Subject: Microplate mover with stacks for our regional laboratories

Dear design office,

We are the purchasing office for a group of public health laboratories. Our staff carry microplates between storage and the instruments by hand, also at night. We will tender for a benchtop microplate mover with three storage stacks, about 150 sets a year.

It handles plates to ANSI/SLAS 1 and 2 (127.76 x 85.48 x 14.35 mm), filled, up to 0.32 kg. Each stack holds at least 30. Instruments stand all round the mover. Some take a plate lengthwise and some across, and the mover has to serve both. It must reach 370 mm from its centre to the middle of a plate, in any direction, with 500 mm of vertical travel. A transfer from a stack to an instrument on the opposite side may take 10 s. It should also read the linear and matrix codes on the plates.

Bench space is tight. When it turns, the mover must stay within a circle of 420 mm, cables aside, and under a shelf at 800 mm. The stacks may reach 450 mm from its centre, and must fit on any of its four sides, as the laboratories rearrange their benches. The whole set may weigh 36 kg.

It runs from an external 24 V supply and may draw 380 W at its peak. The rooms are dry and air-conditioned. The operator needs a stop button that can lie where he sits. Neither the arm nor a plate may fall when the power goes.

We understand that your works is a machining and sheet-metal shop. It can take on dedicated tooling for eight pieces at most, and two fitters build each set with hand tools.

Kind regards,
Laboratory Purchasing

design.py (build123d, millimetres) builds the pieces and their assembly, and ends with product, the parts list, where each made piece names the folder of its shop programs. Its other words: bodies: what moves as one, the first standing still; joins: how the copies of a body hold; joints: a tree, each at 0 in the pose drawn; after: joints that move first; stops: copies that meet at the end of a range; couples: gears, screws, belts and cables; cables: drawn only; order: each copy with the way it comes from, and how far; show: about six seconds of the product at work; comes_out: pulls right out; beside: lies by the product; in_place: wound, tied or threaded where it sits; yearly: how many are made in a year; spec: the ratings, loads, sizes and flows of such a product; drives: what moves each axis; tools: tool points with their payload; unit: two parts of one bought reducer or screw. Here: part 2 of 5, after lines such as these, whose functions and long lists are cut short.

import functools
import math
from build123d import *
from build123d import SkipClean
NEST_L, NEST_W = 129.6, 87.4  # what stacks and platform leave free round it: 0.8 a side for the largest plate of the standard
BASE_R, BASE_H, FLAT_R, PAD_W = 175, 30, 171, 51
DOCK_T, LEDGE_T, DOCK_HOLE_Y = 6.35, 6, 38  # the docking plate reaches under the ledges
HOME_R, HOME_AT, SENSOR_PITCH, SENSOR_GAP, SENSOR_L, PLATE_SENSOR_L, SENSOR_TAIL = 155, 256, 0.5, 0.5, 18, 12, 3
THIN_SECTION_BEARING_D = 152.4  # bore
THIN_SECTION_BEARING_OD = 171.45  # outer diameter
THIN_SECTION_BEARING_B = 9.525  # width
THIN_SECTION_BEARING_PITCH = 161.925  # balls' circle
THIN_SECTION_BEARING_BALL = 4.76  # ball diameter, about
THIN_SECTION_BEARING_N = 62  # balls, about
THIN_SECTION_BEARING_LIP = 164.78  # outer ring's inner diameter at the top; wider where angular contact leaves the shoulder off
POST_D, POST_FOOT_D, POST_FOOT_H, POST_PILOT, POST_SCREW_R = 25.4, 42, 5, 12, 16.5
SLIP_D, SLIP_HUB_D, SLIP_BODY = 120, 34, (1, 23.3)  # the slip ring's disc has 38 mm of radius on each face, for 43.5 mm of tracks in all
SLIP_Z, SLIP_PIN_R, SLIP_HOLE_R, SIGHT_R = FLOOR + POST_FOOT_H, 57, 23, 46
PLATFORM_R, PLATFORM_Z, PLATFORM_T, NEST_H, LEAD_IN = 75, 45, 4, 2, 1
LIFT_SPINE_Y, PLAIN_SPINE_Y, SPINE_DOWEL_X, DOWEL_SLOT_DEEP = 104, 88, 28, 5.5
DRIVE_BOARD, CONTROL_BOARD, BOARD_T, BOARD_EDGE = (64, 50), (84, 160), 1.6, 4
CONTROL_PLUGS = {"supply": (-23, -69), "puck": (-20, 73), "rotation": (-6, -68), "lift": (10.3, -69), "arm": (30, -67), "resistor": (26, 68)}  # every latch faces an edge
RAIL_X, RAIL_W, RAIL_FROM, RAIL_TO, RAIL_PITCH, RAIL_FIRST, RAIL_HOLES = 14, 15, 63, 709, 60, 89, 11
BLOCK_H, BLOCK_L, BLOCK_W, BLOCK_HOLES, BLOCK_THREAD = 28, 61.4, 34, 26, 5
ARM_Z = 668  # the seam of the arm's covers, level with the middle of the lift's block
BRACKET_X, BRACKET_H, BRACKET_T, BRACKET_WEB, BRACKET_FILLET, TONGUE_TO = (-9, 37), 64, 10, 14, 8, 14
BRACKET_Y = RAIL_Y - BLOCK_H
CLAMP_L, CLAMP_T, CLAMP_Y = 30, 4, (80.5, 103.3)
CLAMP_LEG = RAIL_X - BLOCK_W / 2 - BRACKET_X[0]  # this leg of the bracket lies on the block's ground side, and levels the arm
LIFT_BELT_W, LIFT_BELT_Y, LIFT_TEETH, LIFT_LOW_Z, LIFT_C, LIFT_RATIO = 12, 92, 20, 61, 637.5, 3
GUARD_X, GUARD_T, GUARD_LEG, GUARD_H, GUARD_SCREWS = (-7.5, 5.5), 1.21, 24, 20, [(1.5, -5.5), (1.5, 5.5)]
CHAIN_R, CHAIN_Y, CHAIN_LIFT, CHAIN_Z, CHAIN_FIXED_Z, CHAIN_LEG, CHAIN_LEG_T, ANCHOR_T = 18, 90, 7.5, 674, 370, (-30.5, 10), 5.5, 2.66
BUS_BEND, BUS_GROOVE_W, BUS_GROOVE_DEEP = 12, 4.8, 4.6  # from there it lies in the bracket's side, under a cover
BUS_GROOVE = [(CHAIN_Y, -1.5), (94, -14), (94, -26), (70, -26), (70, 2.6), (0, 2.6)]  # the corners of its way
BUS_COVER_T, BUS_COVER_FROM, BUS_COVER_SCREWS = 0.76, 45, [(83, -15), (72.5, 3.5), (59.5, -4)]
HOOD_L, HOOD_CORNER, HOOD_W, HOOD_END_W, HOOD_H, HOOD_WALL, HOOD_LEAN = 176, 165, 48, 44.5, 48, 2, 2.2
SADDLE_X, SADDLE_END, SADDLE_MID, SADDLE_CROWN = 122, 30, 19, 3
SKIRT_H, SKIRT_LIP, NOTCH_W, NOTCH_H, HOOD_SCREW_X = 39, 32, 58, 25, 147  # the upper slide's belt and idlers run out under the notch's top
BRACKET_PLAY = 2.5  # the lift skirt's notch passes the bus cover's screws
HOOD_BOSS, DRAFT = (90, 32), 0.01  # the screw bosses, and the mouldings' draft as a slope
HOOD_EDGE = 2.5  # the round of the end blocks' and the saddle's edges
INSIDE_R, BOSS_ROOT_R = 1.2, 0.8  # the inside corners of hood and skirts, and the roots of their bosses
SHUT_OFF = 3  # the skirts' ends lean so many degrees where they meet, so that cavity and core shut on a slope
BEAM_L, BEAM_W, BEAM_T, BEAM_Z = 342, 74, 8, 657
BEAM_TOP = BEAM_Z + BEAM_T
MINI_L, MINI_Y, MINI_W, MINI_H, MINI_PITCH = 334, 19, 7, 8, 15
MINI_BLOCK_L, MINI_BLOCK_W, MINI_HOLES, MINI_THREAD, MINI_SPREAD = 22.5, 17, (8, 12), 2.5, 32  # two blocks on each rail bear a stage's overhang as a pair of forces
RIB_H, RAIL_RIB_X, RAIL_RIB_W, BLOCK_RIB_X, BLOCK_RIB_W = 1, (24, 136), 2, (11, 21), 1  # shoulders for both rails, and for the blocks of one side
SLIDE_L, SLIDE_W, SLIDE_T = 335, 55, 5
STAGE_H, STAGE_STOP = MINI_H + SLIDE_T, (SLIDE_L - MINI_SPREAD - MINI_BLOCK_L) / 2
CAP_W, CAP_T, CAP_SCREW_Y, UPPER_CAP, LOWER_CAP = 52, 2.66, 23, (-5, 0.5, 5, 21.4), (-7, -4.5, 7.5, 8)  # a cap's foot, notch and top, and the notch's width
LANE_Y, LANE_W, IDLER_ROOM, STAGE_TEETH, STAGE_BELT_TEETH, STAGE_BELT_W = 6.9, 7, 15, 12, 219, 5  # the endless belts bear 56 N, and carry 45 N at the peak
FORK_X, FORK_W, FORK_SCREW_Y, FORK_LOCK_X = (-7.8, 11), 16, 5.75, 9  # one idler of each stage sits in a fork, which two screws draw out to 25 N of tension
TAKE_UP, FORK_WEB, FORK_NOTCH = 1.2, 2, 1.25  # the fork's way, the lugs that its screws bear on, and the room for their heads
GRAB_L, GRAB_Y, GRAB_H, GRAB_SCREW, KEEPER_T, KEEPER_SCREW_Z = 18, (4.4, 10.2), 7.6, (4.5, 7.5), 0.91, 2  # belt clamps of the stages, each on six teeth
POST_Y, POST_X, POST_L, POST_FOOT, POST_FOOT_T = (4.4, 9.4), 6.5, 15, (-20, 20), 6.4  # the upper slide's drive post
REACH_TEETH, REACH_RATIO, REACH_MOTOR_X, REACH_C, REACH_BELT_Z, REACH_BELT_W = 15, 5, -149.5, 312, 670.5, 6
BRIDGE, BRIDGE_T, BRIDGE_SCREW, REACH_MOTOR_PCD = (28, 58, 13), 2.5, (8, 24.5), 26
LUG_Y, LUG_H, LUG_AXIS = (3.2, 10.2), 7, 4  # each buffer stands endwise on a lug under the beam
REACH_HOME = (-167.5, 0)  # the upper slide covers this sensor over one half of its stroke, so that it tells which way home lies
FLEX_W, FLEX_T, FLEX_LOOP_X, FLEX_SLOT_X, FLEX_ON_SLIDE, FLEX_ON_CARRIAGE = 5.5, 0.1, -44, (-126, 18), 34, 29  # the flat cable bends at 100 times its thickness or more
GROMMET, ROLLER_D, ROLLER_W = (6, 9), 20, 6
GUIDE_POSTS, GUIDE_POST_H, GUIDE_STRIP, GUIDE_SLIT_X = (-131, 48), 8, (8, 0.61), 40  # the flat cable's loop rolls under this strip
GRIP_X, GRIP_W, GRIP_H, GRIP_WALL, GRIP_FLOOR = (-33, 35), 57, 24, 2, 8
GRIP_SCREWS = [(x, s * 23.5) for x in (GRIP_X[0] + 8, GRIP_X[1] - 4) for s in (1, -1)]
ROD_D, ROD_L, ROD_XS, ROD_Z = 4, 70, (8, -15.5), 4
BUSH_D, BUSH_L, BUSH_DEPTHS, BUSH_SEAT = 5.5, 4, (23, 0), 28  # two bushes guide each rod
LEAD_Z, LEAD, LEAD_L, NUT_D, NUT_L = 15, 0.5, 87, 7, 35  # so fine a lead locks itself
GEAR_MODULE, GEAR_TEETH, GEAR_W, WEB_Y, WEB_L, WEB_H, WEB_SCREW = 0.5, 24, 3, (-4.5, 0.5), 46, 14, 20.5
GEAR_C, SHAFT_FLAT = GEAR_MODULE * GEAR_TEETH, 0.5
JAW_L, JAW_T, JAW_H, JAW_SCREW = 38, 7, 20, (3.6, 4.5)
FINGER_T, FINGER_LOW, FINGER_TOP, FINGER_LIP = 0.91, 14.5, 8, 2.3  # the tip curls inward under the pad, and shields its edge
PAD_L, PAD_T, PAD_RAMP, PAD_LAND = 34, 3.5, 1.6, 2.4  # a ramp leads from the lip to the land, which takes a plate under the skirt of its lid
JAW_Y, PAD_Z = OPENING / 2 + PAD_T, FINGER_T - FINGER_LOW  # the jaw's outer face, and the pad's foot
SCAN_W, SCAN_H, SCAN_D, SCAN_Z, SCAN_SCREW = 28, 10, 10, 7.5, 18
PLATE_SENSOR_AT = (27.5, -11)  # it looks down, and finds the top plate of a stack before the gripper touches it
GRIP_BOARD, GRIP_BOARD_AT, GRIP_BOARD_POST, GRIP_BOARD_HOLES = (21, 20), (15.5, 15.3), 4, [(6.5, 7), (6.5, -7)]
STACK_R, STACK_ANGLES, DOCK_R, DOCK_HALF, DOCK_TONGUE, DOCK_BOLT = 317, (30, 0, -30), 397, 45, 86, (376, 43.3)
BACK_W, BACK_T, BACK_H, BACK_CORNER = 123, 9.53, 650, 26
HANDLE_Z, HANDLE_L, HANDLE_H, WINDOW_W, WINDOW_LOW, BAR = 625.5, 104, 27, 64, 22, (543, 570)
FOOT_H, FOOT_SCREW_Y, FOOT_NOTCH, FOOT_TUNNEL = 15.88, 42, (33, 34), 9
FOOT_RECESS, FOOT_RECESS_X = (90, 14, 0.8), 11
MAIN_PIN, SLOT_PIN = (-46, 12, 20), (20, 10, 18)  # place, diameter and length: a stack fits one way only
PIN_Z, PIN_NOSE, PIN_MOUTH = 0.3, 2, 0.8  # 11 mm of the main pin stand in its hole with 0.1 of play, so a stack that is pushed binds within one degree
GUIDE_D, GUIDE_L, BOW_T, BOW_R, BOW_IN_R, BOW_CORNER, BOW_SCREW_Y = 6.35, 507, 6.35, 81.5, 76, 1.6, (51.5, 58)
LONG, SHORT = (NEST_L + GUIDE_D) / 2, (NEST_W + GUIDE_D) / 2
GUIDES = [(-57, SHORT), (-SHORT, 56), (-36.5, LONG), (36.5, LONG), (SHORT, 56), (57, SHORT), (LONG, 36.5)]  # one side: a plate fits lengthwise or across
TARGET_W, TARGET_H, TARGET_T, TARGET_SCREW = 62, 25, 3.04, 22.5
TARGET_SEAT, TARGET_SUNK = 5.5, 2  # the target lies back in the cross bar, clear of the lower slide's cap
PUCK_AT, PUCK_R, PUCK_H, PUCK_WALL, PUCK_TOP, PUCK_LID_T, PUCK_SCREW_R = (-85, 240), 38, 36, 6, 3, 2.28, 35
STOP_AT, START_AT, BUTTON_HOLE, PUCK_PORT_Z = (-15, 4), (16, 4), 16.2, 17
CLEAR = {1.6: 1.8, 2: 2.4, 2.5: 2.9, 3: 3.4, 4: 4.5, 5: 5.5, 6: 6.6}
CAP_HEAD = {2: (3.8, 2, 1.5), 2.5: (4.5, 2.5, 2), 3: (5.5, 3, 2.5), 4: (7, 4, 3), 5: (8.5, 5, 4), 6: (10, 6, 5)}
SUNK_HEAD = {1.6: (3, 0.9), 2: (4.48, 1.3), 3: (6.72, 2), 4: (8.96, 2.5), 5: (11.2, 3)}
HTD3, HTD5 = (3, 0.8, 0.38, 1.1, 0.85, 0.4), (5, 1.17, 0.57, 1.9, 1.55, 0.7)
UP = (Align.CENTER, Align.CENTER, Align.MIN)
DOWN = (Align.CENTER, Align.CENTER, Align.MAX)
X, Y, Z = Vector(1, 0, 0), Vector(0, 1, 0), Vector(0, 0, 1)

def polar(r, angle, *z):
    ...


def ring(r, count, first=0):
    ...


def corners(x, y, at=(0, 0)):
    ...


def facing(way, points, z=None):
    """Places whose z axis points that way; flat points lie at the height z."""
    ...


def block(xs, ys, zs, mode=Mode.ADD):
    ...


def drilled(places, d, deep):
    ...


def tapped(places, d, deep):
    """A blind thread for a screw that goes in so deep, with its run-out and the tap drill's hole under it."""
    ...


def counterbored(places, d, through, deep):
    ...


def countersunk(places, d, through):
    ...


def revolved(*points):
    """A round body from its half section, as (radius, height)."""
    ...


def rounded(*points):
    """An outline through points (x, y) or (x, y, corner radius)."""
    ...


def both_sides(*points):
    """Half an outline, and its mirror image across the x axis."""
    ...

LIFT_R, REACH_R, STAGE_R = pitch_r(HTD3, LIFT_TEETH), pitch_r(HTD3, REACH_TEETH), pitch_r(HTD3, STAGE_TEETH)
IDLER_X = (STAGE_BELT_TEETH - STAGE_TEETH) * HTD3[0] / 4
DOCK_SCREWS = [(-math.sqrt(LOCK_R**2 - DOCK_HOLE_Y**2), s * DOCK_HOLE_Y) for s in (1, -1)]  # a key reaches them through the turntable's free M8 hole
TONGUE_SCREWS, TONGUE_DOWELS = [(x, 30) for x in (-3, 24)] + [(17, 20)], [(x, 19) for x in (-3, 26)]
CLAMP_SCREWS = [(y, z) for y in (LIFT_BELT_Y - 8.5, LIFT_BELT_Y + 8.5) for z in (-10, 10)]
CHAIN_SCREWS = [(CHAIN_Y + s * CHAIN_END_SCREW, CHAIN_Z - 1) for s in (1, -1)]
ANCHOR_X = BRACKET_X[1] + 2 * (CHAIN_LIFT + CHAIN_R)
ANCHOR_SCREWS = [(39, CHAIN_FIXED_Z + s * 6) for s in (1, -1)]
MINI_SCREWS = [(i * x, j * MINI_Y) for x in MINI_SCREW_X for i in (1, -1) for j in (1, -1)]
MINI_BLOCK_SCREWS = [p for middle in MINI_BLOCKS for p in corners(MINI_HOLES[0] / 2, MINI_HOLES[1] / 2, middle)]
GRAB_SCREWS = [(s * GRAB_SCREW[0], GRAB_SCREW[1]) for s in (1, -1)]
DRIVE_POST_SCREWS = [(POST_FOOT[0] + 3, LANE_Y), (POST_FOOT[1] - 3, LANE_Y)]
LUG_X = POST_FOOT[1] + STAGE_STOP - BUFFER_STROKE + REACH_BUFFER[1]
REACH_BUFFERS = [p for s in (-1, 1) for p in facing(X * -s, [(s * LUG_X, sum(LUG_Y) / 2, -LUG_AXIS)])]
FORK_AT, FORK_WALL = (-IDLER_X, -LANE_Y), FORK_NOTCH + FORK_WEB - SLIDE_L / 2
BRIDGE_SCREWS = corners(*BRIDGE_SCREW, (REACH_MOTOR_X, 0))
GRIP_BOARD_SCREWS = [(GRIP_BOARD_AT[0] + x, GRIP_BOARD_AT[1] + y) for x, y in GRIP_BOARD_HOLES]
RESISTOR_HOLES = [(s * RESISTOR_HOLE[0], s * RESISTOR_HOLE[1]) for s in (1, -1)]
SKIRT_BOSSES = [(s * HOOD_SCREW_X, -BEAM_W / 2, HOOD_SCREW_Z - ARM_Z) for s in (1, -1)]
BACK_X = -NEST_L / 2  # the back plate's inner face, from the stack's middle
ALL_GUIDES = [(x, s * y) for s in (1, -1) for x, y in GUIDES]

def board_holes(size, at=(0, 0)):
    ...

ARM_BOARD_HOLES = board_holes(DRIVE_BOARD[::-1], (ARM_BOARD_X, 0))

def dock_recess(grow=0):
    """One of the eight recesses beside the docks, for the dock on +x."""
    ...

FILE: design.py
# ================================================================ lift
def make_arm_bracket():  # z = 0 is the middle of the block
    face, half, web, seat = BRACKET_Y - BRACKET_T, BRACKET_H / 2, BRACKET_WEB / 2, BEAM_TOP - ARM_Z
    with BuildPart() as bracket:
        with BuildSketch(Plane.YZ.offset(BRACKET_X[0])):
            add(rounded((BRACKET_Y, -half), (BRACKET_Y, half), (face, half), (face, web, BRACKET_FILLET), (TONGUE_TO, web), (TONGUE_TO, seat), (BEAM_W / 2 + 3.5, seat, BRACKET_FILLET), (BEAM_W / 2 + 7.5, -web), (face, -web, BRACKET_FILLET), (face, -half)))
        extrude(amount=BRACKET_X[1] - BRACKET_X[0])
        block((BRACKET_X[0], BRACKET_X[0] + CLAMP_LEG), (BRACKET_Y, CLAMP_Y[1]), (-CLAMP_L / 2, CLAMP_L / 2))  # carries the belt clamp
        block((BRACKET_X[1] - CHAIN_LEG_T, BRACKET_X[1]), (BRACKET_Y, CHAIN_Y + 9), CHAIN_LEG)  # carries the cable chain's end, and the bend of its cores
        with BuildSketch(Plane.YZ.offset(BRACKET_X[1])):
            entry, (outer, bend), (_, low), (inner, _), (_, level), end = BUS_GROOVE
            SlotCenterPoint(((entry[0] + outer) / 2, (entry[1] + bend) / 2), entry, BUS_GROOVE_W)
            with BuildLine() as run:
                ThreePointArc((outer, bend), (outer - BUS_BEND, low), (inner, bend))
                Line((inner, bend), (inner, level - BUS_BEND))
                RadiusArc((inner, level - BUS_BEND), (inner - BUS_BEND, level), -BUS_BEND)
                Line((inner - BUS_BEND, level), end)
            trace(run.line, BUS_GROOVE_W)
        extrude(amount=-BUS_GROOVE_DEEP, mode=Mode.SUBTRACT)
        counterbored(facing(-Y, [(x, face - BRACKET_FILLET, z) for x, z in corners(BLOCK_HOLES / 2, BLOCK_HOLES / 2, (RAIL_X, 0))]), 4, BRACKET_T + BRACKET_FILLET, BRACKET_FILLET + 4)
        counterbored(facing(Z, TONGUE_SCREWS, web), 4, BRACKET_WEB, 4)
        drilled(facing(Z, TONGUE_DOWELS, web), 3.02, BRACKET_WEB)
        drilled(facing(-X, [(BRACKET_X[0], y, z) for y, z in CLAMP_SCREWS]), 2.5, CLAMP_LEG)
        drilled(facing(X, [(BRACKET_X[1], y, z - ARM_Z) for y, z in CHAIN_SCREWS]), 2.5, CHAIN_LEG_T)
        tapped(facing(X, [(BRACKET_X[1], *p) for p in BUS_COVER_SCREWS]), 2, 3.3)
    return bracket.part


def make_bus_cover():  # shuts the bracket's groove, from behind the wall's edge to inside the hood; x runs along the bracket
    back, face, web, low, mouth = CHAIN_Y + 9, BRACKET_Y - BRACKET_T, BRACKET_WEB / 2, CHAIN_LEG[0], BUS_GROOVE[1][1] + 3
    with BuildPart() as cover:
        with BuildSketch():
            add(rounded((back, low, 2), (back, mouth, 1), (CHAIN_Y - 4, mouth, 2), (BRACKET_Y + 3, web, 2), (BUS_COVER_FROM, web, 1), (BUS_COVER_FROM, -web, 1), (face, -web, BRACKET_FILLET), (face, low, 2)))
        extrude(amount=BUS_COVER_T)
        drilled(facing(Z, BUS_COVER_SCREWS, BUS_COVER_T), CLEAR[2], BUS_COVER_T)
    return cover.part


def make_lift_clamp():  # its toothed face lies on z = 0
    with BuildPart() as clamp:
        block((-CLAMP_L / 2, CLAMP_L / 2), [y - LIFT_BELT_Y for y in CLAMP_Y], (-CLAMP_T, 0))
        with GridLocations(HTD3[0], 1, 9, 1):
            Box(1.75, 30, HTD3[3] + 0.1, align=DOWN, mode=Mode.SUBTRACT)
        drilled(facing(Z, [(z, y - LIFT_BELT_Y) for y, z in CLAMP_SCREWS], 0), CLEAR[2.5], CLAMP_T)
    return clamp.part


def make_pulley_guard():  # keeps a finger in the wall's slot from the lift's pulleys; its back lies on y = 0
    (left, right), t = GUARD_X, GUARD_T
    with BuildPart() as guard:
        with BuildSketch():
            add(rounded((right, 0), (left, 0, 2 * t), (left, -GUARD_LEG), (left + t, -GUARD_LEG), (left + t, -t, t), (right, -t)))
        extrude(amount=GUARD_H / 2, both=True)
        drilled(facing(Y, [(x, 0, z) for x, z in GUARD_SCREWS]), CLEAR[3], t)
    return guard.part


def make_chain_anchor():  # holds the cable chain's fixed end; its back lies on y = 0
    t, left, leg = ANCHOR_T, 33, -23
    with BuildPart() as anchor:
        with BuildSketch():
            add(rounded((left, 0), (ANCHOR_X + t, 0, 2 * t), (ANCHOR_X + t, leg), (ANCHOR_X, leg), (ANCHOR_X, -t, t), (left, -t)))
        extrude(amount=12, both=True)
        drilled(facing(Y, [(x, 0, z - CHAIN_FIXED_Z) for x, z in ANCHOR_SCREWS]), CLEAR[3], t)
        drilled(facing(-X, [(ANCHOR_X, y - LIFT_SPINE_Y, -1) for y, z in CHAIN_SCREWS]), 2.5, t)
    return anchor.part


# ================================================================ arm
def hood_plan(inset, z, corner=4):
    """The arm's outline from above, with bowed sides and ends."""
    x, y = HOOD_CORNER - inset, HOOD_END_W - inset
    with BuildSketch(Plane.XY.offset(z)) as plan:
        with BuildLine():
            for s in (1, -1):
                ThreePointArc((s * x, -s * y), (s * (HOOD_L - inset), 0), (s * x, s * y))
                ThreePointArc((s * x, s * y), (0, s * (HOOD_W - inset)), (-s * x, s * y))
        make_face()
        fillet(plan.vertices(), corner)
    return plan.sketch


def saddle(wall):
    """What the saddle takes from the hood: a crowned floor that sags between the two end blocks."""
    x = SADDLE_X + wall
    with BuildPart() as cut:
        stations = []
        for k in (-1, 0, 1):
            z = SADDLE_MID + (SADDLE_END - SADDLE_MID) * k * k - wall
            with BuildSketch(Plane.YZ.offset(k * (x + 2)), mode=Mode.PRIVATE) as station:
                with BuildLine():
                    ThreePointArc((-55, z - 1.5), (0, z + SADDLE_CROWN), (55, z - 1.5))
                    Polyline((55, z - 1.5), (55, 70), (-55, 70), (-55, z - 1.5))
                make_face()
            stations.append(station.sketch.face())
        loft(stations)
        for z in (0, 80):
            end = x + 2 * DRAFT * (z - SADDLE_END)
            with BuildSketch(Plane.XY.offset(z)):
                with BuildLine():
                    for s in (1, -1):
                        ThreePointArc((s * (end - 3), -s * 54), (s * (end + 1), 0), (s * (end - 3), s * 54))
                        Line((s * (end - 3), s * 54), (-s * (end - 3), s * 54))
                make_face()
        loft(ruled=True, mode=Mode.INTERSECT)
        fillet([e for e in cut.edges() if abs(e.center().Y) < 1 and e.center().Z < HOOD_H], INSIDE_R + wall)
    return cut.part


def roof_edges(part):
    """Where the tops of end blocks and saddle meet the walls."""
    upright = lambda e: abs((e @ 0).Z - (e @ 1).Z) > HOOD_H / 2
    foot = lambda e: abs(e.center().Y) < 1 and e.center().Z < HOOD_H - 2 * HOOD_WALL
    return part.edges().filter_by(lambda e: e.center().Z > SADDLE_MID / 2 and not upright(e) and not foot(e))


def hood_skin():
    with BuildPart() as skin:
        loft([hood_plan(-0.8, 0), hood_plan(-0.8, 1.5), hood_plan(0.4, 3.7), hood_plan(HOOD_LEAN, HOOD_H)], ruled=True)  # a bead runs along the seam
        add(saddle(0), mode=Mode.SUBTRACT)
        fillet(roof_edges(skin), HOOD_EDGE)
    return skin.part


def boss_roots(part, places, r):
    """Where bosses of this radius stand on the wall; the axis of each place points to it."""
    roots = []
    for place in places:
        spot = lambda e: (place.inverse() * Pos(e @ 0)).position
        roots += part.edges().filter_by(lambda e: abs(math.hypot(spot(e).X, spot(e).Y) - r) < 0.4 and spot(e).Z > 1 and e.geom_type != GeomType.LINE)
    return roots


def make_arm_hood():  # z = 0 is the seam
    with BuildPart() as room:
        loft([hood_plan(HOOD_WALL, -1, 2), hood_plan(HOOD_WALL + HOOD_LEAN, HOOD_H - HOOD_WALL, 2)], ruled=True)
        add(saddle(HOOD_WALL), mode=Mode.SUBTRACT)
        fillet(roof_edges(room), INSIDE_R)
    with BuildPart() as hood:
        add(hood_skin())
        add(room.part, mode=Mode.SUBTRACT)
        bosses = facing(Z, corners(*HOOD_BOSS), BEAM_TOP - ARM_Z)
        with Locations(*bosses):  # they stand on the beam
            high, free = 28.2, 16.5  # the screw passes so far before it bites
            Cone(3.5, 3.5 + DRAFT * high, high, align=UP)
            Cone(2.2, 2.2 - DRAFT * free, free, align=UP, mode=Mode.SUBTRACT)
            Cone(1.55, 1.55 - DRAFT * (high - 1.2), high - 1.2, align=UP, mode=Mode.SUBTRACT)
        fillet(boss_roots(hood, bosses, 3.5), BOSS_ROOT_R)
        with BuildSketch(Plane.XZ.offset(-BEAM_W / 2)):  # the bracket's way in
            with Locations((sum(BRACKET_X) / 2, -1)):
                Trapezoid(BRACKET_X[1] - BRACKET_X[0] + 2.5, BRACKET_WEB / 2 + 1.6, 88.5, align=(Align.CENTER, Align.MIN))
        extrude(amount=-20, mode=Mode.SUBTRACT)
    return hood.part


def skirt_plan(inset, z):
    """Half the arm's outline; the bow of each end runs out straight into the other skirt's."""
    x, y, bow = HOOD_CORNER - inset, HOOD_END_W - inset, HOOD_L - HOOD_CORNER
    r, lean = (y * y + bow * bow) / (2 * bow), math.radians(SHUT_OFF)
    centre = x + bow - r
    tip = centre + r / math.cos(lean)
    with BuildSketch(Plane.XY.offset(z)) as plan:
        with BuildLine():
            ThreePointArc((-x, -y), (0, inset - HOOD_W), (x, -y))
            for s in (1, -1):
                end = RadiusArc((s * x, -y), (s * (centre + r * math.cos(lean)), -r * math.sin(lean)), -s * r)
                Line(end @ 1, (s * tip, 0))
            Line((-tip, 0), (tip, 0))
        make_face()
        fillet(plan.vertices().group_by(Axis.Y)[0], 4)
    return plan.sketch


def skirt_skin():
    """One side of the arm below the seam, with draft toward the middle."""
    low = -SKIRT_H
    with BuildPart() as skin:
        loft([skirt_plan(HOOD_LEAN, low), skirt_plan(0.2, -0.2)], ruled=True)
        with BuildSketch(Plane.YZ):
            add(rounded((-0.15, -0.8), (-50, -0.8 + 50 * DRAFT), (-50, low + 0.7), (-0.15, low + 0.7 - 50 * DRAFT)))
        extrude(amount=200, both=True, mode=Mode.INTERSECT)
        fillet(skin.faces().sort_by(Axis.Z)[0].edges().filter_by(lambda e: e.center().Y < -1), INSIDE_R + HOOD_WALL)
    return skin.part


def make_plain_skirt():  # on -y; z = 0 is the seam
    low, floor, notch = -SKIRT_H, 0.5 + HOOD_WALL - SKIRT_H, NOTCH_H - SKIRT_H
    with BuildPart() as room:
        loft([hood_plan(HOOD_LEAN + HOOD_WALL, low, 2), hood_plan(HOOD_WALL + 0.2, 1, 2)], ruled=True)
        split(bisect_by=Plane((0, -SKIRT_LIP, floor), z_dir=(0, DRAFT, 1)))
        fillet(room.faces().sort_by(Axis.Z)[0].edges(), INSIDE_R)
    with BuildPart() as skirt:
        add(skirt_skin())
        add(room.part, mode=Mode.SUBTRACT)
        with BuildSketch(Plane.YZ):  # the slides' way out at both ends, and the open underside
            add(rounded((1, low - 1), (-SKIRT_LIP, low - 1), (-SKIRT_LIP, low + 4), (-NOTCH_W / 2, low + 7), (-NOTCH_W / 2, notch, 2), (1, notch + 30 * DRAFT)))
        extrude(amount=200, both=True, mode=Mode.SUBTRACT)
        bosses = facing(-Y, SKIRT_BOSSES)
        with Locations(*bosses):  # they stand on the beam's edge
            Cone(4.4, 4.6, 6.3, align=UP)
            Cone(CLEAR[3] / 2 + 0.05, CLEAR[3] / 2, 4.5, align=UP, mode=Mode.SUBTRACT)
        fillet(boss_roots(skirt, bosses, 4.4), BOSS_ROOT_R)
        drilled(facing(-Y, [(x, y - 8.5, z) for x, y, z in SKIRT_BOSSES]), 6.6, 4)
    return skirt.part


def make_lift_skirt():  # on +y, with a notch for the bracket
    with BuildPart() as skirt:
        add(make_plain_skirt(), rotation=(0, 0, 180))
        block((BRACKET_X[0] - BRACKET_PLAY, BRACKET_X[1] + BRACKET_PLAY), (30, 60), (-BRACKET_WEB / 2 - 0.6, 1), Mode.SUBTRACT)
    return skirt.part


def grommet_plan(x=0, grow=0):
    with BuildSketch() as plan:
        with Locations((x, 0)):
            RectangleRounded(GROMMET[0] + grow, GROMMET[1] + grow, 1.7)
    return plan.sketch


def make_slide_grommet():  # is pushed flush into a plate's hole, and pinches the flat cable at a stiffener
    with BuildPart() as grommet:
        with BuildSketch():
            add(grommet_plan(grow=0.1))
            with Locations((0, -FLEX_W / 2)):  # it is split, to go over the cable
                Rectangle(0.3, GROMMET[1], align=(Align.CENTER, Align.MIN), mode=Mode.SUBTRACT)
        extrude(amount=SLIDE_T)
    return grommet.part


def make_cable_guide():  # the flat cable comes through the slit and is taped under it
    (wide, thick), (left, right) = GUIDE_STRIP, GUIDE_POSTS
    with BuildPart() as guide:
        with BuildSketch():
            with Locations(((left + right) / 2, 0)):
                RectangleRounded(right - left + 7, wide, 2)
            with Locations((GUIDE_SLIT_X, 0)):
                RectangleRounded(1.5, FLEX_W + 0.3, 0.3, mode=Mode.SUBTRACT)
        extrude(amount=thick)
        drilled(facing(Z, [(x, 0) for x in GUIDE_POSTS], thick), CLEAR[3], thick)
    return guide.part


def rail_shoulders():
    """Under a plate: both rails are pushed inward against these, and so lie parallel."""
    edge = MINI_Y - MINI_W / 2
    for i, j in corners(1, 1):
        block([i * x for x in RAIL_RIB_X], (j * edge, j * (edge - RAIL_RIB_W)), (-RIB_H, 0))


def block_shoulders():
    """On a plate: the blocks of one side lie against these; the others are tightened where they run free."""
    edge = MINI_Y - MINI_BLOCK_W / 2
    for i in (1, -1):
        block([i * x for x in BLOCK_RIB_X], (edge, edge - BLOCK_RIB_W), (SLIDE_T, SLIDE_T + RIB_H))

def make_arm_beam():
    end = BEAM_L / 2
    with BuildPart() as beam:
        with BuildSketch():
            add(rounded(*both_sides((-end, 15, 3), (11 - end, BEAM_W / 2, 3), (end - 11, BEAM_W / 2, 3), (end, 15, 3))))
            with Locations((POST_X, LANE_Y)):  # the drive post runs here
                RectangleRounded(2 * STAGE_STOP + POST_L + 5, 7, 3.4, mode=Mode.SUBTRACT)
            with Locations((sum(FLEX_SLOT_X) / 2, 2)):  # and the flat cable's loop here
                RectangleRounded(FLEX_SLOT_X[1] - FLEX_SLOT_X[0], 12, 1.7, mode=Mode.SUBTRACT)
            with Locations((REACH_MOTOR_X, 0)):
                Circle(8.5, mode=Mode.SUBTRACT)
        extrude(amount=BEAM_T)
        rail_shoulders()
        for s in (1, -1):
            block((s * LUG_X, s * end), LUG_Y, (-LUG_H, 0))
        with BuildSketch(Plane.XY.offset(BEAM_T)):  # pockets save weight
            with Locations(*corners(64, 29.5)):
                RectangleRounded(38, 10, 4.5)
        extrude(amount=-5, mode=Mode.SUBTRACT)
        drilled(facing(Z, MINI_SCREWS, BEAM_T), 2, BEAM_T)
        drilled(facing(Z, BRIDGE_SCREWS + ARM_BOARD_HOLES + [(x, 0) for x in (REACH_MOTOR_X + REACH_C, *GUIDE_POSTS)], BEAM_T), 3, BEAM_T)
        drilled(REACH_BUFFERS, 3, end - LUG_X)
        drilled(facing(Z, TONGUE_SCREWS, BEAM_T), 4, BEAM_T)
        drilled(facing(Z, TONGUE_DOWELS, BEAM_T), 2.98, BEAM_T)
        drilled(facing(Z, [REACH_HOME], BEAM_T), 5, BEAM_T)  # M5 x 0.5
        drilled(facing(Z, corners(*HOOD_BOSS), BEAM_T), 3.8, BEAM_T)
        counterbored(facing(Z, [(x, -y) for x, y in GRAB_SCREWS], BEAM_T), 2, BEAM_T, BEAM_T - SLIDE_T)
        for s in (1, -1):
            tapped(facing(Y * s, [(i * HOOD_SCREW_X, s * BEAM_W / 2, BEAM_T / 2) for i in (1, -1)]), 3, 5.5)
    return beam.part


def slide_plate():
    """What both slides share. The belt runs over and under the plate on -y, through a window at each end: the fork's on -x, the fixed idler's on +x. Both are slit open, so that it slips on endless."""
    middle, pin_hole = SLIDE_T / 2, 36
    with BuildPart() as slide:
        with BuildSketch():
            Rectangle(SLIDE_L, SLIDE_W)
            with Locations((IDLER_X - IDLER_ROOM / 2, -LANE_Y), (-IDLER_X - 2 * IDLER_ROOM, -LANE_Y)):
                RectangleRounded(2 * IDLER_ROOM, LANE_W, 1.1, align=(Align.MIN, Align.CENTER), mode=Mode.SUBTRACT)
            with Locations((FORK_WALL, -LANE_Y)):
                RectangleRounded(FORK_X[1] - FORK_X[0] + 2 * TAKE_UP, FORK_W + 0.1, 1.1, align=(Align.MIN, Align.CENTER), mode=Mode.SUBTRACT)
            with Locations((-SLIDE_L / 2, -LANE_Y)):
                RectangleRounded(2 * FORK_NOTCH, FORK_W + 2, 1.1, mode=Mode.SUBTRACT)
        extrude(amount=SLIDE_T)
        rail_shoulders()
        block_shoulders()
        drilled(facing(Z, MINI_SCREWS, SLIDE_T), 2, SLIDE_T)
        drilled(facing(Z, MINI_BLOCK_SCREWS + GRAB_SCREWS, SLIDE_T), CLEAR[2], SLIDE_T)
        drilled(facing(-Y, [(IDLER_X, -SLIDE_W / 2, middle)]), 2.98, pin_hole)
        drilled(facing(Y, [(IDLER_X, SLIDE_W / 2, middle)]), 3.2, SLIDE_W - pin_hole)  # a punch drives the pin out, to change the idler
        drilled(facing(-X, [(FORK_WALL - FORK_WEB, s * FORK_SCREW_Y - LANE_Y, middle) for s in (1, -1)]), CLEAR[2], FORK_WEB + 1)
        for d, deep in ((CLEAR[3], 6), (3, SLIDE_W / 2 - LANE_Y)):  # a set screw locks the fork
            drilled(facing(-Y, [(FORK_LOCK_X - IDLER_X, -SLIDE_W / 2, middle)]), d, deep)
        for s in (1, -1):
            tapped(facing(X * s, [(s * SLIDE_L / 2, j * CAP_SCREW_Y, middle) for j in (1, -1)]), 2, 3.5)
    return slide.part


def make_upper_slide():
    with BuildPart() as slide:
        add(slide_plate())
        extrude(grommet_plan(FLEX_ON_SLIDE), amount=SLIDE_T, mode=Mode.SUBTRACT)
        drilled(facing(Z, DRIVE_POST_SCREWS, SLIDE_T), 2, SLIDE_T)
    return slide.part


def make_lower_slide():
    with BuildPart() as slide:
        add(slide_plate())
        with BuildSketch():  # the flat cable's roller lies beside the fixed idler
            with Locations((IDLER_X - ROLLER_D / 2 - 1, 0)):
                RectangleRounded(2 * ROLLER_D, 2 * LANE_Y - LANE_W, 1.1, align=(Align.MIN, Align.CENTER))
        extrude(amount=SLIDE_T, mode=Mode.SUBTRACT)
    return slide.part


def make_idler_fork():  # its origin lies on the idler's axis
    back, front = FORK_X
    with BuildPart() as fork:
        with BuildSketch():
            add(rounded(*both_sides((IDLER_ROOM / 2, LANE_W / 2, 1.7), (back, LANE_W / 2), (back, FORK_W / 2, 1.2), (front, FORK_W / 2, 1.2))))
        extrude(amount=SLIDE_T / 2, both=True)
        drilled(facing(Y, [(0, FORK_W / 2, 0)]), 2.98, FORK_W)
        tapped(facing(-X, [(back, s * FORK_SCREW_Y, 0) for s in (1, -1)]), 2, 3.8)
    return fork.part


def end_cap(low, notch, top, wide):
    """Keeps the next stage's blocks on their rails; flat cable and idlers pass its notch. x runs across the slide, and y up from its underside."""
    with BuildPart() as cap:
        with BuildSketch():
            half = [(wide / 2, notch, 1), (wide / 2, low), (CAP_W / 2, low, 1), (CAP_W / 2, top, 1)]
            add(rounded(*half, *[(-p[0], *p[1:]) for p in half[::-1]]))
        extrude(amount=CAP_T)
        countersunk(facing(Z, [(s * CAP_SCREW_Y, SLIDE_T / 2) for s in (1, -1)], CAP_T), 2, CAP_T)
    return cap.part


def make_upper_cap():
    return end_cap(*UPPER_CAP)


def make_slide_cap():
    return end_cap(*LOWER_CAP)


def belt_slot(belt, teeth, play):
    """A toothed slot for a belt whose pitch line lies on the x axis and whose teeth point to +y."""
    pitch, back, land, deep, root, tip = belt
    with BuildSketch() as slot:
        with Locations((0, (land - back) / 2)):
            Rectangle(pitch * (teeth + 2), back + land + 2 * play)
        with Locations((0, land + deep + 0.15 - 2 * root)):
            with GridLocations(pitch, 1, teeth, 1):
                with Locations((0, root - 0.1)):
                    Circle(root + 0.02)
    return slot.sketch


def make_stage_clamp():  # stands on z = 0; the belt goes in from -y, and its back fills the slot
    run = MINI_H + SLIDE_T / 2 - STAGE_R
    with BuildPart() as clamp:
        block((-GRAB_L / 2, GRAB_L / 2), GRAB_Y, (0, GRAB_H))
        extrude(Plane((0, GRAB_Y[0], run), x_dir=X, z_dir=-Y) * belt_slot(HTD3, GRAB_L // HTD3[0], 0.02), amount=GRAB_Y[0] - LANE_Y - STAGE_BELT_W / 2, mode=Mode.SUBTRACT)
        drilled(facing(-Z, GRAB_SCREWS, 0), 2, run)  # each ends under a groove
        drilled(facing(-Y, [(0, GRAB_Y[0], KEEPER_SCREW_Z)]), 1.6, GRAB_Y[1] - GRAB_Y[0])
    return clamp.part


def make_belt_keeper():  # shuts a stage clamp's slot; its screw lies at the origin
    with BuildPart() as keeper:
        with BuildSketch():
            with Locations((0, GRAB_H / 2 - KEEPER_SCREW_Z)):
                RectangleRounded(GRAB_L, GRAB_H - 0.4, 0.5)
        extrude(amount=KEEPER_T)
        countersunk(facing(Z, [(0, 0)], KEEPER_T), 1.6, KEEPER_T)
    return keeper.part


def make_drive_post():  # goes down through the beam onto the upper slide, astride a clamp's screws, and holds the reach belt
    top, arch = REACH_BELT_Z + REACH_BELT_W / 2 - 0.1 - BEAM_Z + MINI_H, GRAB_SCREW[0] + 2.5
    (back, front), left, right = POST_FOOT, POST_X - POST_L / 2, POST_X + POST_L / 2
    with BuildPart() as post:
        with BuildSketch(Plane.XZ.offset(-POST_Y[1])):
            add(rounded((back, 0), (-arch, 0), (-arch, 1.8, 1.7), (arch, 1.8, 1.7), (arch, 0), (front, 0), (front, POST_FOOT_T), (right, POST_FOOT_T, 1.7), (right, top), (left, top), (left, POST_FOOT_T, 1.7), (back, POST_FOOT_T)))
        extrude(amount=POST_Y[1] - POST_Y[0])
        extrude(Pos(POST_X, REACH_R, top) * Rot(0, 0, 180) * belt_slot(HTD3, 5, 0.03), amount=0.1 - REACH_BELT_W, dir=Z, mode=Mode.SUBTRACT)
        drilled(facing(Z, DRIVE_POST_SCREWS, POST_FOOT_T), CLEAR[2], POST_FOOT_T)
    return post.part


def make_motor_bridge():
    long, wide, high = BRIDGE
    with BuildPart() as bridge:
        with BuildSketch():
            RectangleRounded(long, wide, 4)
            Circle(8.05, mode=Mode.SUBTRACT)
            with Locations(*corners(*BRIDGE_SCREW)):  # it slides outward to tension the belt
                SlotCenterToCenter(3, CLEAR[3], mode=Mode.SUBTRACT)
        extrude(amount=high)
        block((-long, long), (-17, 17), (0, high - BRIDGE_T), Mode.SUBTRACT)
        countersunk(facing(-Z, ring(REACH_MOTOR_PCD / 2, 4, 45), high - BRIDGE_T), 3, BRIDGE_T)
    return bridge.part


def board(size, holes=None, d=3.2):
    with BuildPart() as pcb:
        with BuildSketch():
            RectangleRounded(*size, 2)
        extrude(amount=BOARD_T)
        drilled(facing(Z, holes or board_holes(size), BOARD_T), d, BOARD_T)
    return pcb.part


def make_gripper_board():  # the flat cable ends here, and motor, scanner and plate sensor plug in
    return board(GRIP_BOARD, GRIP_BOARD_HOLES, 2.2)


def make_drive_board():
    return board(DRIVE_BOARD)


def make_control_board():
    x, y = CONTROL_PLUGS["supply"]
    with BuildPart() as pcb:
        add(board(CONTROL_BOARD))
        drilled(facing(Z, [(x + s * 8, y - 2.3) for s in (1, -1)], BOARD_T), 3, BOARD_T)  # for the pegs of the supply's Mega-Fit socket
    return pcb.part


# ================================================================ gripper
def gripper_plan():
    with BuildSketch() as plan:
        with Locations((sum(GRIP_X) / 2, 0)):
            RectangleRounded(GRIP_X[1] - GRIP_X[0], GRIP_W, 3)
    return plan.sketch


def make_gripper_carriage():  # also the gripper's lid
    with BuildPart() as plate:
        extrude(gripper_plan(), amount=SLIDE_T)
        block_shoulders()
        counterbored(facing(-Z, MINI_BLOCK_SCREWS, 0), 2, SLIDE_T, 1.2)
        drilled(facing(Z, GRAB_SCREWS, SLIDE_T), CLEAR[2], SLIDE_T)
        drilled(facing(Z, GRIP_SCREWS, SLIDE_T), 2.5, SLIDE_T)
        extrude(grommet_plan(FLEX_ON_CARRIAGE), amount=SLIDE_T, mode=Mode.SUBTRACT)
    return plate.part


def make_gripper_body():
    (back, front), side = GRIP_X, GRIP_W / 2 - GRIP_WALL
    with BuildPart() as body:
        extrude(gripper_plan(), amount=GRIP_H)
        with BuildSketch(Plane.XY.offset(GRIP_FLOOR)):
            add(rounded(*both_sides((back + 5, 15.5, 3.5), (back + 13, 15.5), (back + 13, side, 3.5), (front - 8, side, 3.5), (front - 8, 18.5), (front - 2.5, 18.5, 3.5))))
        extrude(amount=GRIP_H, mode=Mode.SUBTRACT)
        with BuildSketch(Plane.XZ):  # the nuts pass through both sides
            with Locations((0, LEAD_Z + 10)):
                SlotCenterToCenter(20, NUT_D + 0.8, rotation=90)
        extrude(amount=GRIP_W, both=True, mode=Mode.SUBTRACT)
        with BuildSketch(Plane.YZ.offset(back)):
            with Locations((0, SCAN_Z)):
                RectangleRounded(SCAN_W + 0.4, SCAN_H + 0.4, 1.7)
        extrude(amount=SCAN_D, mode=Mode.SUBTRACT)
        tapped(facing(-X, [(back, s * SCAN_SCREW, SCAN_Z) for s in (1, -1)]), 2, 3.5)
        for s in (1, -1):
            guides = facing(Y * s, [(s * x, s * GRIP_W / 2, ROD_Z) for x in ROD_XS])
            drilled(guides, BUSH_D - 0.01, BUSH_SEAT)
            drilled(guides, ROD_D + 0.4, GRIP_W)
        counterbored(facing(-Z, GRIP_SCREWS, 0), 2.5, GRIP_H, 3)
        counterbored(facing(-Z, [(s * WEB_SCREW, sum(WEB_Y) / 2) for s in (1, -1)], 0), 2, GRIP_FLOOR, 2.5)
        drilled(facing(Z, [PLATE_SENSOR_AT], GRIP_FLOOR), 5, GRIP_FLOOR)  # M5 x 0.5
        tapped(facing(Z, GRIP_BOARD_SCREWS, GRIP_FLOOR), 2, 3)
    return body.part


def make_gear_web():  # carries the motor and is the twin screw's bearing; z = 0 is the screw's axis
    low = GRIP_FLOOR - LEAD_Z
    with BuildPart() as web:
        block((-WEB_L / 2, WEB_L / 2), WEB_Y, (low, low + WEB_H))
        block((GEAR_C - 5.3, GEAR_C + 5.3), (WEB_Y[0], WEB_Y[1] - 1.5), (low, low + WEB_H), Mode.SUBTRACT)
        drilled(facing(Y, [(0, WEB_Y[1], 0)]), 5.03, 5)
        drilled(facing(Y, [(GEAR_C, WEB_Y[1], 0)]), 4.1, 5)
        countersunk(facing(Y, [(GEAR_C, WEB_Y[1], s * 4.5) for s in (1, -1)]), 1.6, 2)
        tapped(facing(-Z, [(s * WEB_SCREW, sum(WEB_Y) / 2) for s in (1, -1)], low), 2, 4.5)
    return web.part


def spur_gear(shaft):
    """Involute teeth of 20 degrees, a tooth on +x, with 0.05 of backlash; the bore fits a shaft with a flat on +x."""
    r = GEAR_MODULE * GEAR_TEETH / 2
    base, root, tip = r * math.cos(math.radians(20)), r - 1.25 * GEAR_MODULE, r + GEAR_MODULE
    involute = lambda radius: math.tan(a := math.acos(min(base / radius, 1))) - a
    half = lambda radius: math.degrees((math.pi * GEAR_MODULE / 2 - 0.05) / (2 * r) + involute(r) - involute(radius))
    with BuildPart() as gear:
        with BuildSketch():
            with BuildLine():
                for k in range(GEAR_TEETH):
                    at, step = 360 * k / GEAR_TEETH, 360 / GEAR_TEETH
                    for s in (-1, 1):
                        Line(polar(root, at + s * half(root)), polar(base, at + s * half(base)))
                        ThreePointArc(*[polar(radius, at + s * half(radius)) for radius in (base, r, tip)])
                    Line(polar(tip, at - half(tip)), polar(tip, at + half(tip)))
                    Line(polar(root, at + half(root)), polar(root, at + step - half(root)))
            make_face()
            with BuildSketch(mode=Mode.SUBTRACT):
                Circle(shaft / 2 + 0.02)
                with Locations((shaft / 2 - SHAFT_FLAT + 0.02, 0)):
                    Rectangle(2, shaft, align=(Align.MIN, Align.CENTER), mode=Mode.SUBTRACT)
        extrude(amount=GEAR_W)
    return gear.part


def make_grip_pinion():
    return spur_gear(3)


def make_grip_gear():
    return spur_gear(5)


def make_jaw():  # its outer face lies on y = 0, and z = 0 is the gripper's underside
    with BuildPart() as jaw:
        with BuildSketch(Plane.XZ):
            add(rounded((-JAW_L / 2, 0.5, 1), (JAW_L / 2, 0.5, 1), (JAW_L / 2, 10, 2), (7, JAW_H + 0.5, 3), (-7, JAW_H + 0.5, 3), (-JAW_L / 2, 10, 2)))
        extrude(amount=JAW_T)
        drilled(facing(Y, [(x, 0, ROD_Z) for x in ROD_XS]), ROD_D + 0.03, JAW_T)
        drilled(facing(Y, [(0, 0, LEAD_Z)]), NUT_D + 0.03, JAW_T)
        drilled(facing(Y, [(s * JAW_SCREW[0], 0, JAW_SCREW[1]) for s in (1, -1)]), 2, JAW_T)
    return jaw.part


def make_finger():  # lies against the jaw's outer face; only its pad touches a plate
    t = FINGER_T
    with BuildPart() as finger:
        with BuildSketch(Plane.YZ):
            add(rounded((0, FINGER_TOP), (t, FINGER_TOP), (t, -FINGER_LOW, 2 * t), (-FINGER_LIP, -FINGER_LOW), (-FINGER_LIP, PAD_Z), (0, PAD_Z, t)))
        extrude(amount=JAW_L / 2, both=True)
        fillet(finger.edges().filter_by(Axis.Y).group_by(Axis.Z)[-1], 1)
        drilled(facing(Y, [(s * JAW_SCREW[0], FINGER_T, JAW_SCREW[1]) for s in (1, -1)]), CLEAR[2], FINGER_T)
    return finger.part


def pad_section():
    """Its back lies on x = 0, and its foot, on the finger's lip, on y = 0."""
    return [(0, FINGER_T), (FINGER_T, 0), (FINGER_LIP, 0), (PAD_T, PAD_RAMP), (PAD_T, PAD_RAMP + PAD_LAND), (0, PAD_RAMP + PAD_LAND)]


def make_finger_pad():
    with BuildPart() as pad:
        with BuildSketch():
            Polygon(*pad_section(), align=None)
        extrude(amount=PAD_L / 2, both=True)
    return pad.part


# ================================================================ stacks
def stack_place(angle):
    """The middle of a stack, on top of the docking plate; its +x points to the robot."""
    return Rot(0, 0, angle) * Pos(-STACK_R, 0, DOCK_T)


MAIN_PINS, SLOT_PINS = ([tuple((stack_place(a) * Pos(x, 0, 0)).position)[:2] for a in STACK_ANGLES] for x, *_ in (MAIN_PIN, SLOT_PIN))


def make_docking_plate():
    with BuildSketch() as tongues:
        add(dock_recess(-0.3), rotation=180)
        mirror(about=Plane.XZ)
        Circle(BASE_R + 15, mode=Mode.INTERSECT)
    with BuildPart() as plate:
        with BuildSketch() as plan:
            add(rounded(*both_sides((-600, 1), polar(600, 180 - DOCK_HALF), (*polar(243, 180 - DOCK_HALF), 14), (-213, 108, 14), (-148, 95), (-100, 60))))
            Circle(DOCK_R, mode=Mode.INTERSECT)
            fillet([plan.vertices().sort_by_distance(polar(DOCK_R, 180 + s * DOCK_HALF, 0))[0] for s in (1, -1)], 14)
            Circle(BASE_R + 0.3, mode=Mode.SUBTRACT)
            with BuildSketch(mode=Mode.ADD):
                add(tongues.sketch)
                Rectangle(400, 2 * DOCK_TONGUE, mode=Mode.INTERSECT)
            fillet([plan.vertices().sort_by_distance((-math.sqrt(BASE_R**2 - DOCK_TONGUE**2), s * DOCK_TONGUE, 0))[0] for s in (1, -1)], 1.7)
        extrude(amount=DOCK_T)
        drilled(facing(Z, DOCK_SCREWS, DOCK_T), 6, DOCK_T)
        drilled(facing(Z, MAIN_PINS, DOCK_T), MAIN_PIN[1] - 0.02, DOCK_T)
        drilled(facing(Z, SLOT_PINS, DOCK_T), SLOT_PIN[1] - 0.02, DOCK_T)
        drilled(facing(Z, [polar(DOCK_BOLT[0], 180 + s * DOCK_BOLT[1]) for s in (1, -1)], DOCK_T), CLEAR[6], DOCK_T)  # to bolt it to the bench
    return plate.part


def make_stack_back():  # lies flat: x across, y up, the inner face on z = 0
    half, neck = BACK_W / 2, WINDOW_W / 2
    with BuildSketch() as handle:
        with Locations((0, HANDLE_Z)):
            SlotOverall(HANDLE_L, HANDLE_H)
        add(rounded((-neck, BAR[1], 4.5), (neck, BAR[1], 4.5), (neck, HANDLE_Z), (-neck, HANDLE_Z)))
        fillet([handle.vertices().sort_by_distance((s * neck, HANDLE_Z - HANDLE_H / 2, 0))[0] for s in (1, -1)], 6)
    with BuildPart() as back:
        with BuildSketch():
            add(rounded((-half, 0), (half, 0), (half, BACK_H, BACK_CORNER), (-half, BACK_H, BACK_CORNER)))
            add(handle.sketch, mode=Mode.SUBTRACT)
            with Locations((0, (WINDOW_LOW + BAR[0]) / 2)):
                RectangleRounded(WINDOW_W, BAR[0] - WINDOW_LOW, 4.5, mode=Mode.SUBTRACT)
        extrude(amount=BACK_T)
        rims = [e for z in (0, -1) for e in back.edges().group_by(Axis.Z)[z] if e.center().Y > 1]
        chamfer(rims, 1)
        with BuildSketch():
            with Locations((0, sum(BAR) / 2)):
                RectangleRounded(TARGET_W + 0.6, 40, 4)
        extrude(amount=TARGET_SEAT, mode=Mode.SUBTRACT)
        counterbored(facing(Z, [(k * FOOT_SCREW_Y, FOOT_H / 2) for k in (-1, 0, 1)], BACK_T), 5, BACK_T, 5)
        counterbored(facing(Z, [(s * TARGET_SCREW, sum(BAR) / 2) for s in (1, -1)], BACK_T), 3, BACK_T, TARGET_SUNK)
        counterbored(facing(Z, [(s * x, FOOT_H + GUIDE_L + BOW_T / 2) for s in (1, -1) for x in BOW_SCREW_Y], BACK_T), 2.5, BACK_T, 2.5)
    return back.part


def make_stack_foot():
    x, y = FOOT_NOTCH[0] - 0.8, FOOT_NOTCH[1]
    main_deep, slot_deep = (PIN_Z + long - DOCK_T + 0.55 for _, _, long in (MAIN_PIN, SLOT_PIN))
    with BuildPart() as foot:
        with BuildSketch():
            add(rounded(*both_sides((BACK_X, BACK_W / 2), (-50, BACK_W / 2, 4.5), (-41, LONG + 4.3, 3), (-x, LONG + 4.3, 2), (-x, y, 8.5), (x, y, 8.5), (x, LONG + 4.3, 2), (39, LONG + 4.3, 3), (LONG + 4.3, 38.5, 3))))
        extrude(amount=FOOT_H)
        with BuildSketch():  # both ends are hollow underneath
            add(rounded(*both_sides((x - 2, y + 4), (x - 2, 59.5), (x + 4, 59.5, 4.5), (61, 31), (80, 31))))
            for s in (1, -1):
                add(rounded((2 - x, s * 14, 4.5), (2 - x, s * 59.5), (-4 - x, s * 59.5, 4.5), (-52, s * 41, 4.5), (-52, s * 14, 4.5)))
        extrude(amount=FOOT_TUNNEL, mode=Mode.SUBTRACT)
        counterbored(facing(-Z, ALL_GUIDES, 0), 3, FOOT_H, 3.5)
        drilled(facing(-Z, [(MAIN_PIN[0], 0)], 0), MAIN_PIN[1] + 0.1, main_deep)
        with Locations((MAIN_PIN[0], 0)):
            Cone(MAIN_PIN[1] / 2 + 0.05 + PIN_MOUTH, MAIN_PIN[1] / 2 + 0.05, PIN_MOUTH, align=UP, mode=Mode.SUBTRACT)
        with BuildSketch():
            with Locations((SLOT_PIN[0], 0)):
                SlotCenterToCenter(3, SLOT_PIN[1] + 0.1)
        extrude(amount=slot_deep, mode=Mode.SUBTRACT)
        with BuildSketch(Plane.XY.offset(FOOT_H)):
            with Locations((FOOT_RECESS_X, 0)):
                RectangleRounded(*FOOT_RECESS[:2], 2.5)
        extrude(amount=-FOOT_RECESS[2], mode=Mode.SUBTRACT)
        tapped(facing(-X, [(BACK_X, k * FOOT_SCREW_Y, FOOT_H / 2) for k in (-1, 0, 1)]), 5, 7.5)
    return foot.part


def make_guide_rod():
    with BuildPart() as rod:
        Cylinder(GUIDE_D / 2, GUIDE_L, align=UP)
        tapped(facing(-Z, [(0, 0)], 0) + facing(Z, [(0, 0)], GUIDE_L), 3, 7.7)
    return rod.part


def make_stack_bow():  # ties the rods of one side to the back plate; turned over, it serves the other side
    long, short = NEST_L / 2, NEST_W / 2  # it stands flush with the rods; its corners clear the sharpest that ANSI/SLAS 1 allows
    with BuildPart() as bow:
        with BuildSketch() as plan:
            Circle(BOW_R)
            with Locations((BACK_X, short)):
                Rectangle(14, BACK_W / 2 - short, align=Align.MIN)
            with Locations((BACK_X, GUIDES[-1][1] - 3.5)):
                Rectangle(200, 100, align=Align.MIN, mode=Mode.INTERSECT)
            RectangleRounded(2 * long, 2 * short, BOW_CORNER, mode=Mode.SUBTRACT)
            RectangleRounded(2 * short, 2 * long, BOW_CORNER, mode=Mode.SUBTRACT)
            with Locations((BACK_X, 0)):
                Rectangle(20, 2 * short, mode=Mode.SUBTRACT)
            with BuildSketch(mode=Mode.SUBTRACT):  # room for the fingers
                Circle(BOW_IN_R)
                Rectangle(62, 200, mode=Mode.INTERSECT)
        extrude(amount=BOW_T / 2, both=True)
        chamfer([e for z in (0, -1) for e in bow.edges().group_by(Axis.Z)[z] if e.center().X > BACK_X + 0.5], LEAD_IN)  # leads the plates in, both ways
        drilled(facing(Z, GUIDES, BOW_T / 2), CLEAR[3], BOW_T)
        tapped(facing(-X, [(BACK_X, y, 0) for y in BOW_SCREW_Y]), 2.5, 5)
    return bow.part


def make_stack_target():
    with BuildPart() as target:
        with BuildSketch():
            RectangleRounded(TARGET_W, TARGET_H, 2)
        extrude(amount=TARGET_T)
        drilled(facing(Z, corners(13, 6) + [(0, 0)], TARGET_T), 4.5, TARGET_T)
        drilled(facing(Z, [(s * TARGET_SCREW, 0) for s in (1, -1)], TARGET_T), 3, TARGET_T)
    return target.part


# ================================================================ control puck
def make_puck_shell():
    inner = PUCK_R - PUCK_WALL
    with BuildPart() as shell:
        with BuildSketch(Plane.XZ):
            add(rounded((inner, 0), (PUCK_R, 0), (PUCK_R, PUCK_H, 3), (0, PUCK_H), (0, PUCK_H - PUCK_TOP), (inner, PUCK_H - PUCK_TOP)))
        revolve(axis=Axis.Z)
        drilled(facing(Z, [STOP_AT, START_AT], PUCK_H), BUTTON_HOLE, PUCK_TOP)
        for s, d, seat in ((-1, 20, 25), (1, 12, 18)):  # the computer's socket in front, the cable gland behind
            drilled(facing(Y * s, [(0, s * PUCK_R, PUCK_PORT_Z)]), d, 12)
            drilled(facing(Y * s, [(0, s * PUCK_R, PUCK_PORT_Z)]), seat, 2.3)
        tapped(facing(-Z, ring(PUCK_SCREW_R, 4, 45), 0), 2, 4.5)
    return shell.part


def make_puck_lid():
    with BuildPart() as lid:
        Cylinder(PUCK_R, PUCK_LID_T, align=UP)
        countersunk(facing(-Z, ring(PUCK_SCREW_R, 4, 45), 0), 2, 3)
    return lid.part


# ================================================================ standard parts
@functools.cache
def screw(kind, d, length):
    """The face that bears on the work lies on z = 0; a countersunk head and a set screw end there."""
    r, tip = d / 2, [(0, -length), (0.38 * d, -length), (d / 2, 0.12 * d - length)]
    if kind == "ISO4762":
        head, top, key = CAP_HEAD[d]
        outline = [(r, 0), (head / 2, 0), (head / 2, 0.9 * top), (head / 2 - 0.08 * d, top)]
    elif kind in ("ISO10642", "countersunk screw"):
        (head, key), top = SUNK_HEAD[d], 0
        outline = [(r, r - head / 2), (head / 2, 0)]
    elif kind == "ISO7380":
        top, key = 0.55 * d, 0.65 * d
        outline = [(r, 0), (0.95 * d, 0), (0.95 * d, 0.08 * d), (0.85 * d, 0.25 * d), (0.65 * d, 0.43 * d), (0.42 * d, top)]
    elif kind == "TAPPING":
        top, key, tip = 0.83 * d, 0.6 * d, [(0, -length), (0.1 * d, -length), (r, 0.8 * d - length)]
        outline = [(r, 0), (0.94 * d, 0), (0.94 * d, 0.48 * d), (0.64 * d, top)]
    elif kind == "ISO4026":
        top, key, outline = 0, 0.5 * d, [(r, 0)]
    else:  # low head, or the wider wafer head
        head = d if kind == "low head screw" else 1.25 * d
        top, key, outline = 1.1, 1.3, [(r, 0), (head, 0), (head, 1.1)]
    with BuildPart() as part:
        add(revolved(*tip, *outline, (0, top)))
        with BuildSketch(Plane.XY.offset(top)):
            RegularPolygon(key / 2, 6, major_radius=False)
        extrude(amount=-0.4 * d, mode=Mode.SUBTRACT)
    return part.part


def dowel(d, length):
    return revolved((0, 0), (d / 2 - 0.3, 0), (d / 2, 0.6), (d / 2, length - 0.6), (d / 2 - 0.3, length), (0, length))


def locating_pin(d, long):  # its nose finds a stack that comes down 2 mm aside
    return revolved((0, 0), (d / 2 - 0.3, 0), (d / 2, 0.6), (d / 2, long - PIN_NOSE), (d / 2 - 1.5, long), (0, long))


def tube(bore, d, low, high):
    return revolved((bore / 2, low), (d / 2, low), (d / 2, high), (bore / 2, high))


def hexagon(across, bore, high):
    with BuildPart() as nut:
        with BuildSketch():
            RegularPolygon(across / 2, 6, major_radius=False)
            Circle(bore / 2, mode=Mode.SUBTRACT)
        extrude(amount=high)
    return nut.part


def make_clinch_nut():
    return revolved((1.5, -0.9), (2.1, -0.9), (2.1, 0), (3.15, 0), (3.15, 1.5), (1.5, 1.5))


def make_lock_nut():  # M5, with its nylon insert
    with BuildPart() as nut:
        add(hexagon(8, 5, 4.7))
        add(tube(5, 7.5, 4.7, 6.2))
    return nut.part


def standoff(length, d=3, across=5.5, stud=5.5, deep=6):  # with a stud at its foot
    with BuildPart() as post:
        with BuildSketch():
            RegularPolygon(across / 2, 6, major_radius=False)
        extrude(amount=length)
        Cylinder(d / 2, stud, align=DOWN)
        drilled(facing(Z, [(0, 0)], length), d, deep)
    return post.part


def wire_saddle(wide):  # its adhesive foot lies on z = 0, and the cables pass along y
    with BuildPart() as saddle:
        Box(wide + 3, 12, 1.5, align=UP)
        Box(wide + 3, 4, 16, align=UP)
        block((-wide / 2, wide / 2), (-2, 2), (1.5, 14.5), Mode.SUBTRACT)
    return saddle.part


def make_brake_resistor():  # its foot lies on z = 0, and its terminals point along y
    with BuildPart() as resistor:
        Box(28, 28, 2, align=UP)
        Box(13.5, 28, 14, align=UP)
        with Locations((0, 0, 7)):
            Cylinder(1.2, 50, rotation=(90, 0, 0))
        drilled(facing(Z, RESISTOR_HOLES, 2), 3.2, 2)
    return resistor.part


def buffer(d, high, stud, long):
    return revolved((0, -long), (stud / 2, -long), (stud / 2, 0), (d / 2, 0), (d / 2, high - 0.8), (d / 2 - 0.8, high), (0, high))


def barrel_sensor(long):  # M5 x 0.5; its face lies on z = 0
    return revolved((0, 0), (2.5, 0), (2.5, long), (1.8, long), (1.8, long + SENSOR_TAIL), (0, long + SENSOR_TAIL))


def make_shipping_screw():  # M8, with a fluted knob
    with BuildPart() as part:
        add(revolved((0, 0), (3.2, 0), (4, 0.8), (4, 60), (15, 60), (16, 61), (16, 69.5), (15, 70.5), (0, 70.5)))
        with BuildSketch(Plane.XY.offset(60)):
            with PolarLocations(20.5, 7):
                Circle(6.5)
        extrude(amount=11, mode=Mode.SUBTRACT)
    return part.part


def thin_section_bearing_helper(bore, outer, lip):  # a ring with the balls' groove; lip is the diameter next to the balls at the top
    with BuildPart() as ring:
        with BuildSketch(Plane.XZ):
            with Locations(((bore + outer) / 4, THIN_SECTION_BEARING_B / 2)):
                Rectangle((outer - bore) / 2, THIN_SECTION_BEARING_B)
            chamfer(vertices(), THIN_SECTION_BEARING_B * 0.04)
            with Locations((THIN_SECTION_BEARING_PITCH / 2, THIN_SECTION_BEARING_B / 2)):
                Circle(THIN_SECTION_BEARING_BALL * 0.52, mode=Mode.SUBTRACT)
                Rectangle(lip - THIN_SECTION_BEARING_PITCH, THIN_SECTION_BEARING_B / 2, align=(Align.CENTER, Align.MIN), mode=Mode.SUBTRACT)
        revolve(axis=Axis.Z)
    return ring.part


def make_thin_section_bearing_outer_ring():
    return thin_section_bearing_helper(THIN_SECTION_BEARING_PITCH + THIN_SECTION_BEARING_BALL * 0.6, THIN_SECTION_BEARING_OD, THIN_SECTION_BEARING_LIP)

def make_thin_section_bearing_inner_ring():
    return thin_section_bearing_helper(THIN_SECTION_BEARING_D, THIN_SECTION_BEARING_PITCH - THIN_SECTION_BEARING_BALL * 0.6, THIN_SECTION_BEARING_PITCH + THIN_SECTION_BEARING_BALL * 0.6)


def make_thin_section_bearing_balls():
    with BuildPart() as balls:
        with BuildSketch(Plane.XZ):  # the cage, open towards the bottom
            with Locations((THIN_SECTION_BEARING_PITCH / 2, THIN_SECTION_BEARING_B / 2 + THIN_SECTION_BEARING_BALL * 0.2)):
                Rectangle(THIN_SECTION_BEARING_BALL * 0.35, THIN_SECTION_BEARING_BALL * 0.8)
        revolve(axis=Axis.Z)
        with Locations((0, 0, THIN_SECTION_BEARING_B / 2)):
            with PolarLocations(THIN_SECTION_BEARING_PITCH / 2, THIN_SECTION_BEARING_N):
                Sphere(THIN_SECTION_BEARING_BALL / 2)
    return balls.part


def make_slip_ring_collar():  # the disc with its tracks stands on it, inside the housing
    hub, low, high = SLIP_HUB_D / 2, SLIP_BODY[0] - 0.1, SLIP_BODY[1] + 0.1
    with BuildPart() as collar:
        add(revolved((POST_D / 2, 0), (22, 0), (22, low), (hub, low), (hub, high), (20, high), (20, 30), (POST_D / 2, 30)))
        drilled(facing(X, [(20, 0, 27)]), 3, 8)
    return collar.part


def make_slip_ring_housing():
    (low, high), hub, r = SLIP_BODY, SLIP_HUB_D / 2 + 0.05, SLIP_D / 2
    with BuildPart() as housing:
        add(revolved((hub, low), (r, low), (r, high - 1), (r - 1, high), (hub, high)))
        block((SIGHT_R, r + 1), (-2.02, 2.02), (high - 5, high), Mode.SUBTRACT)  # the notch by which the turntable's pin drives it
    return housing.part
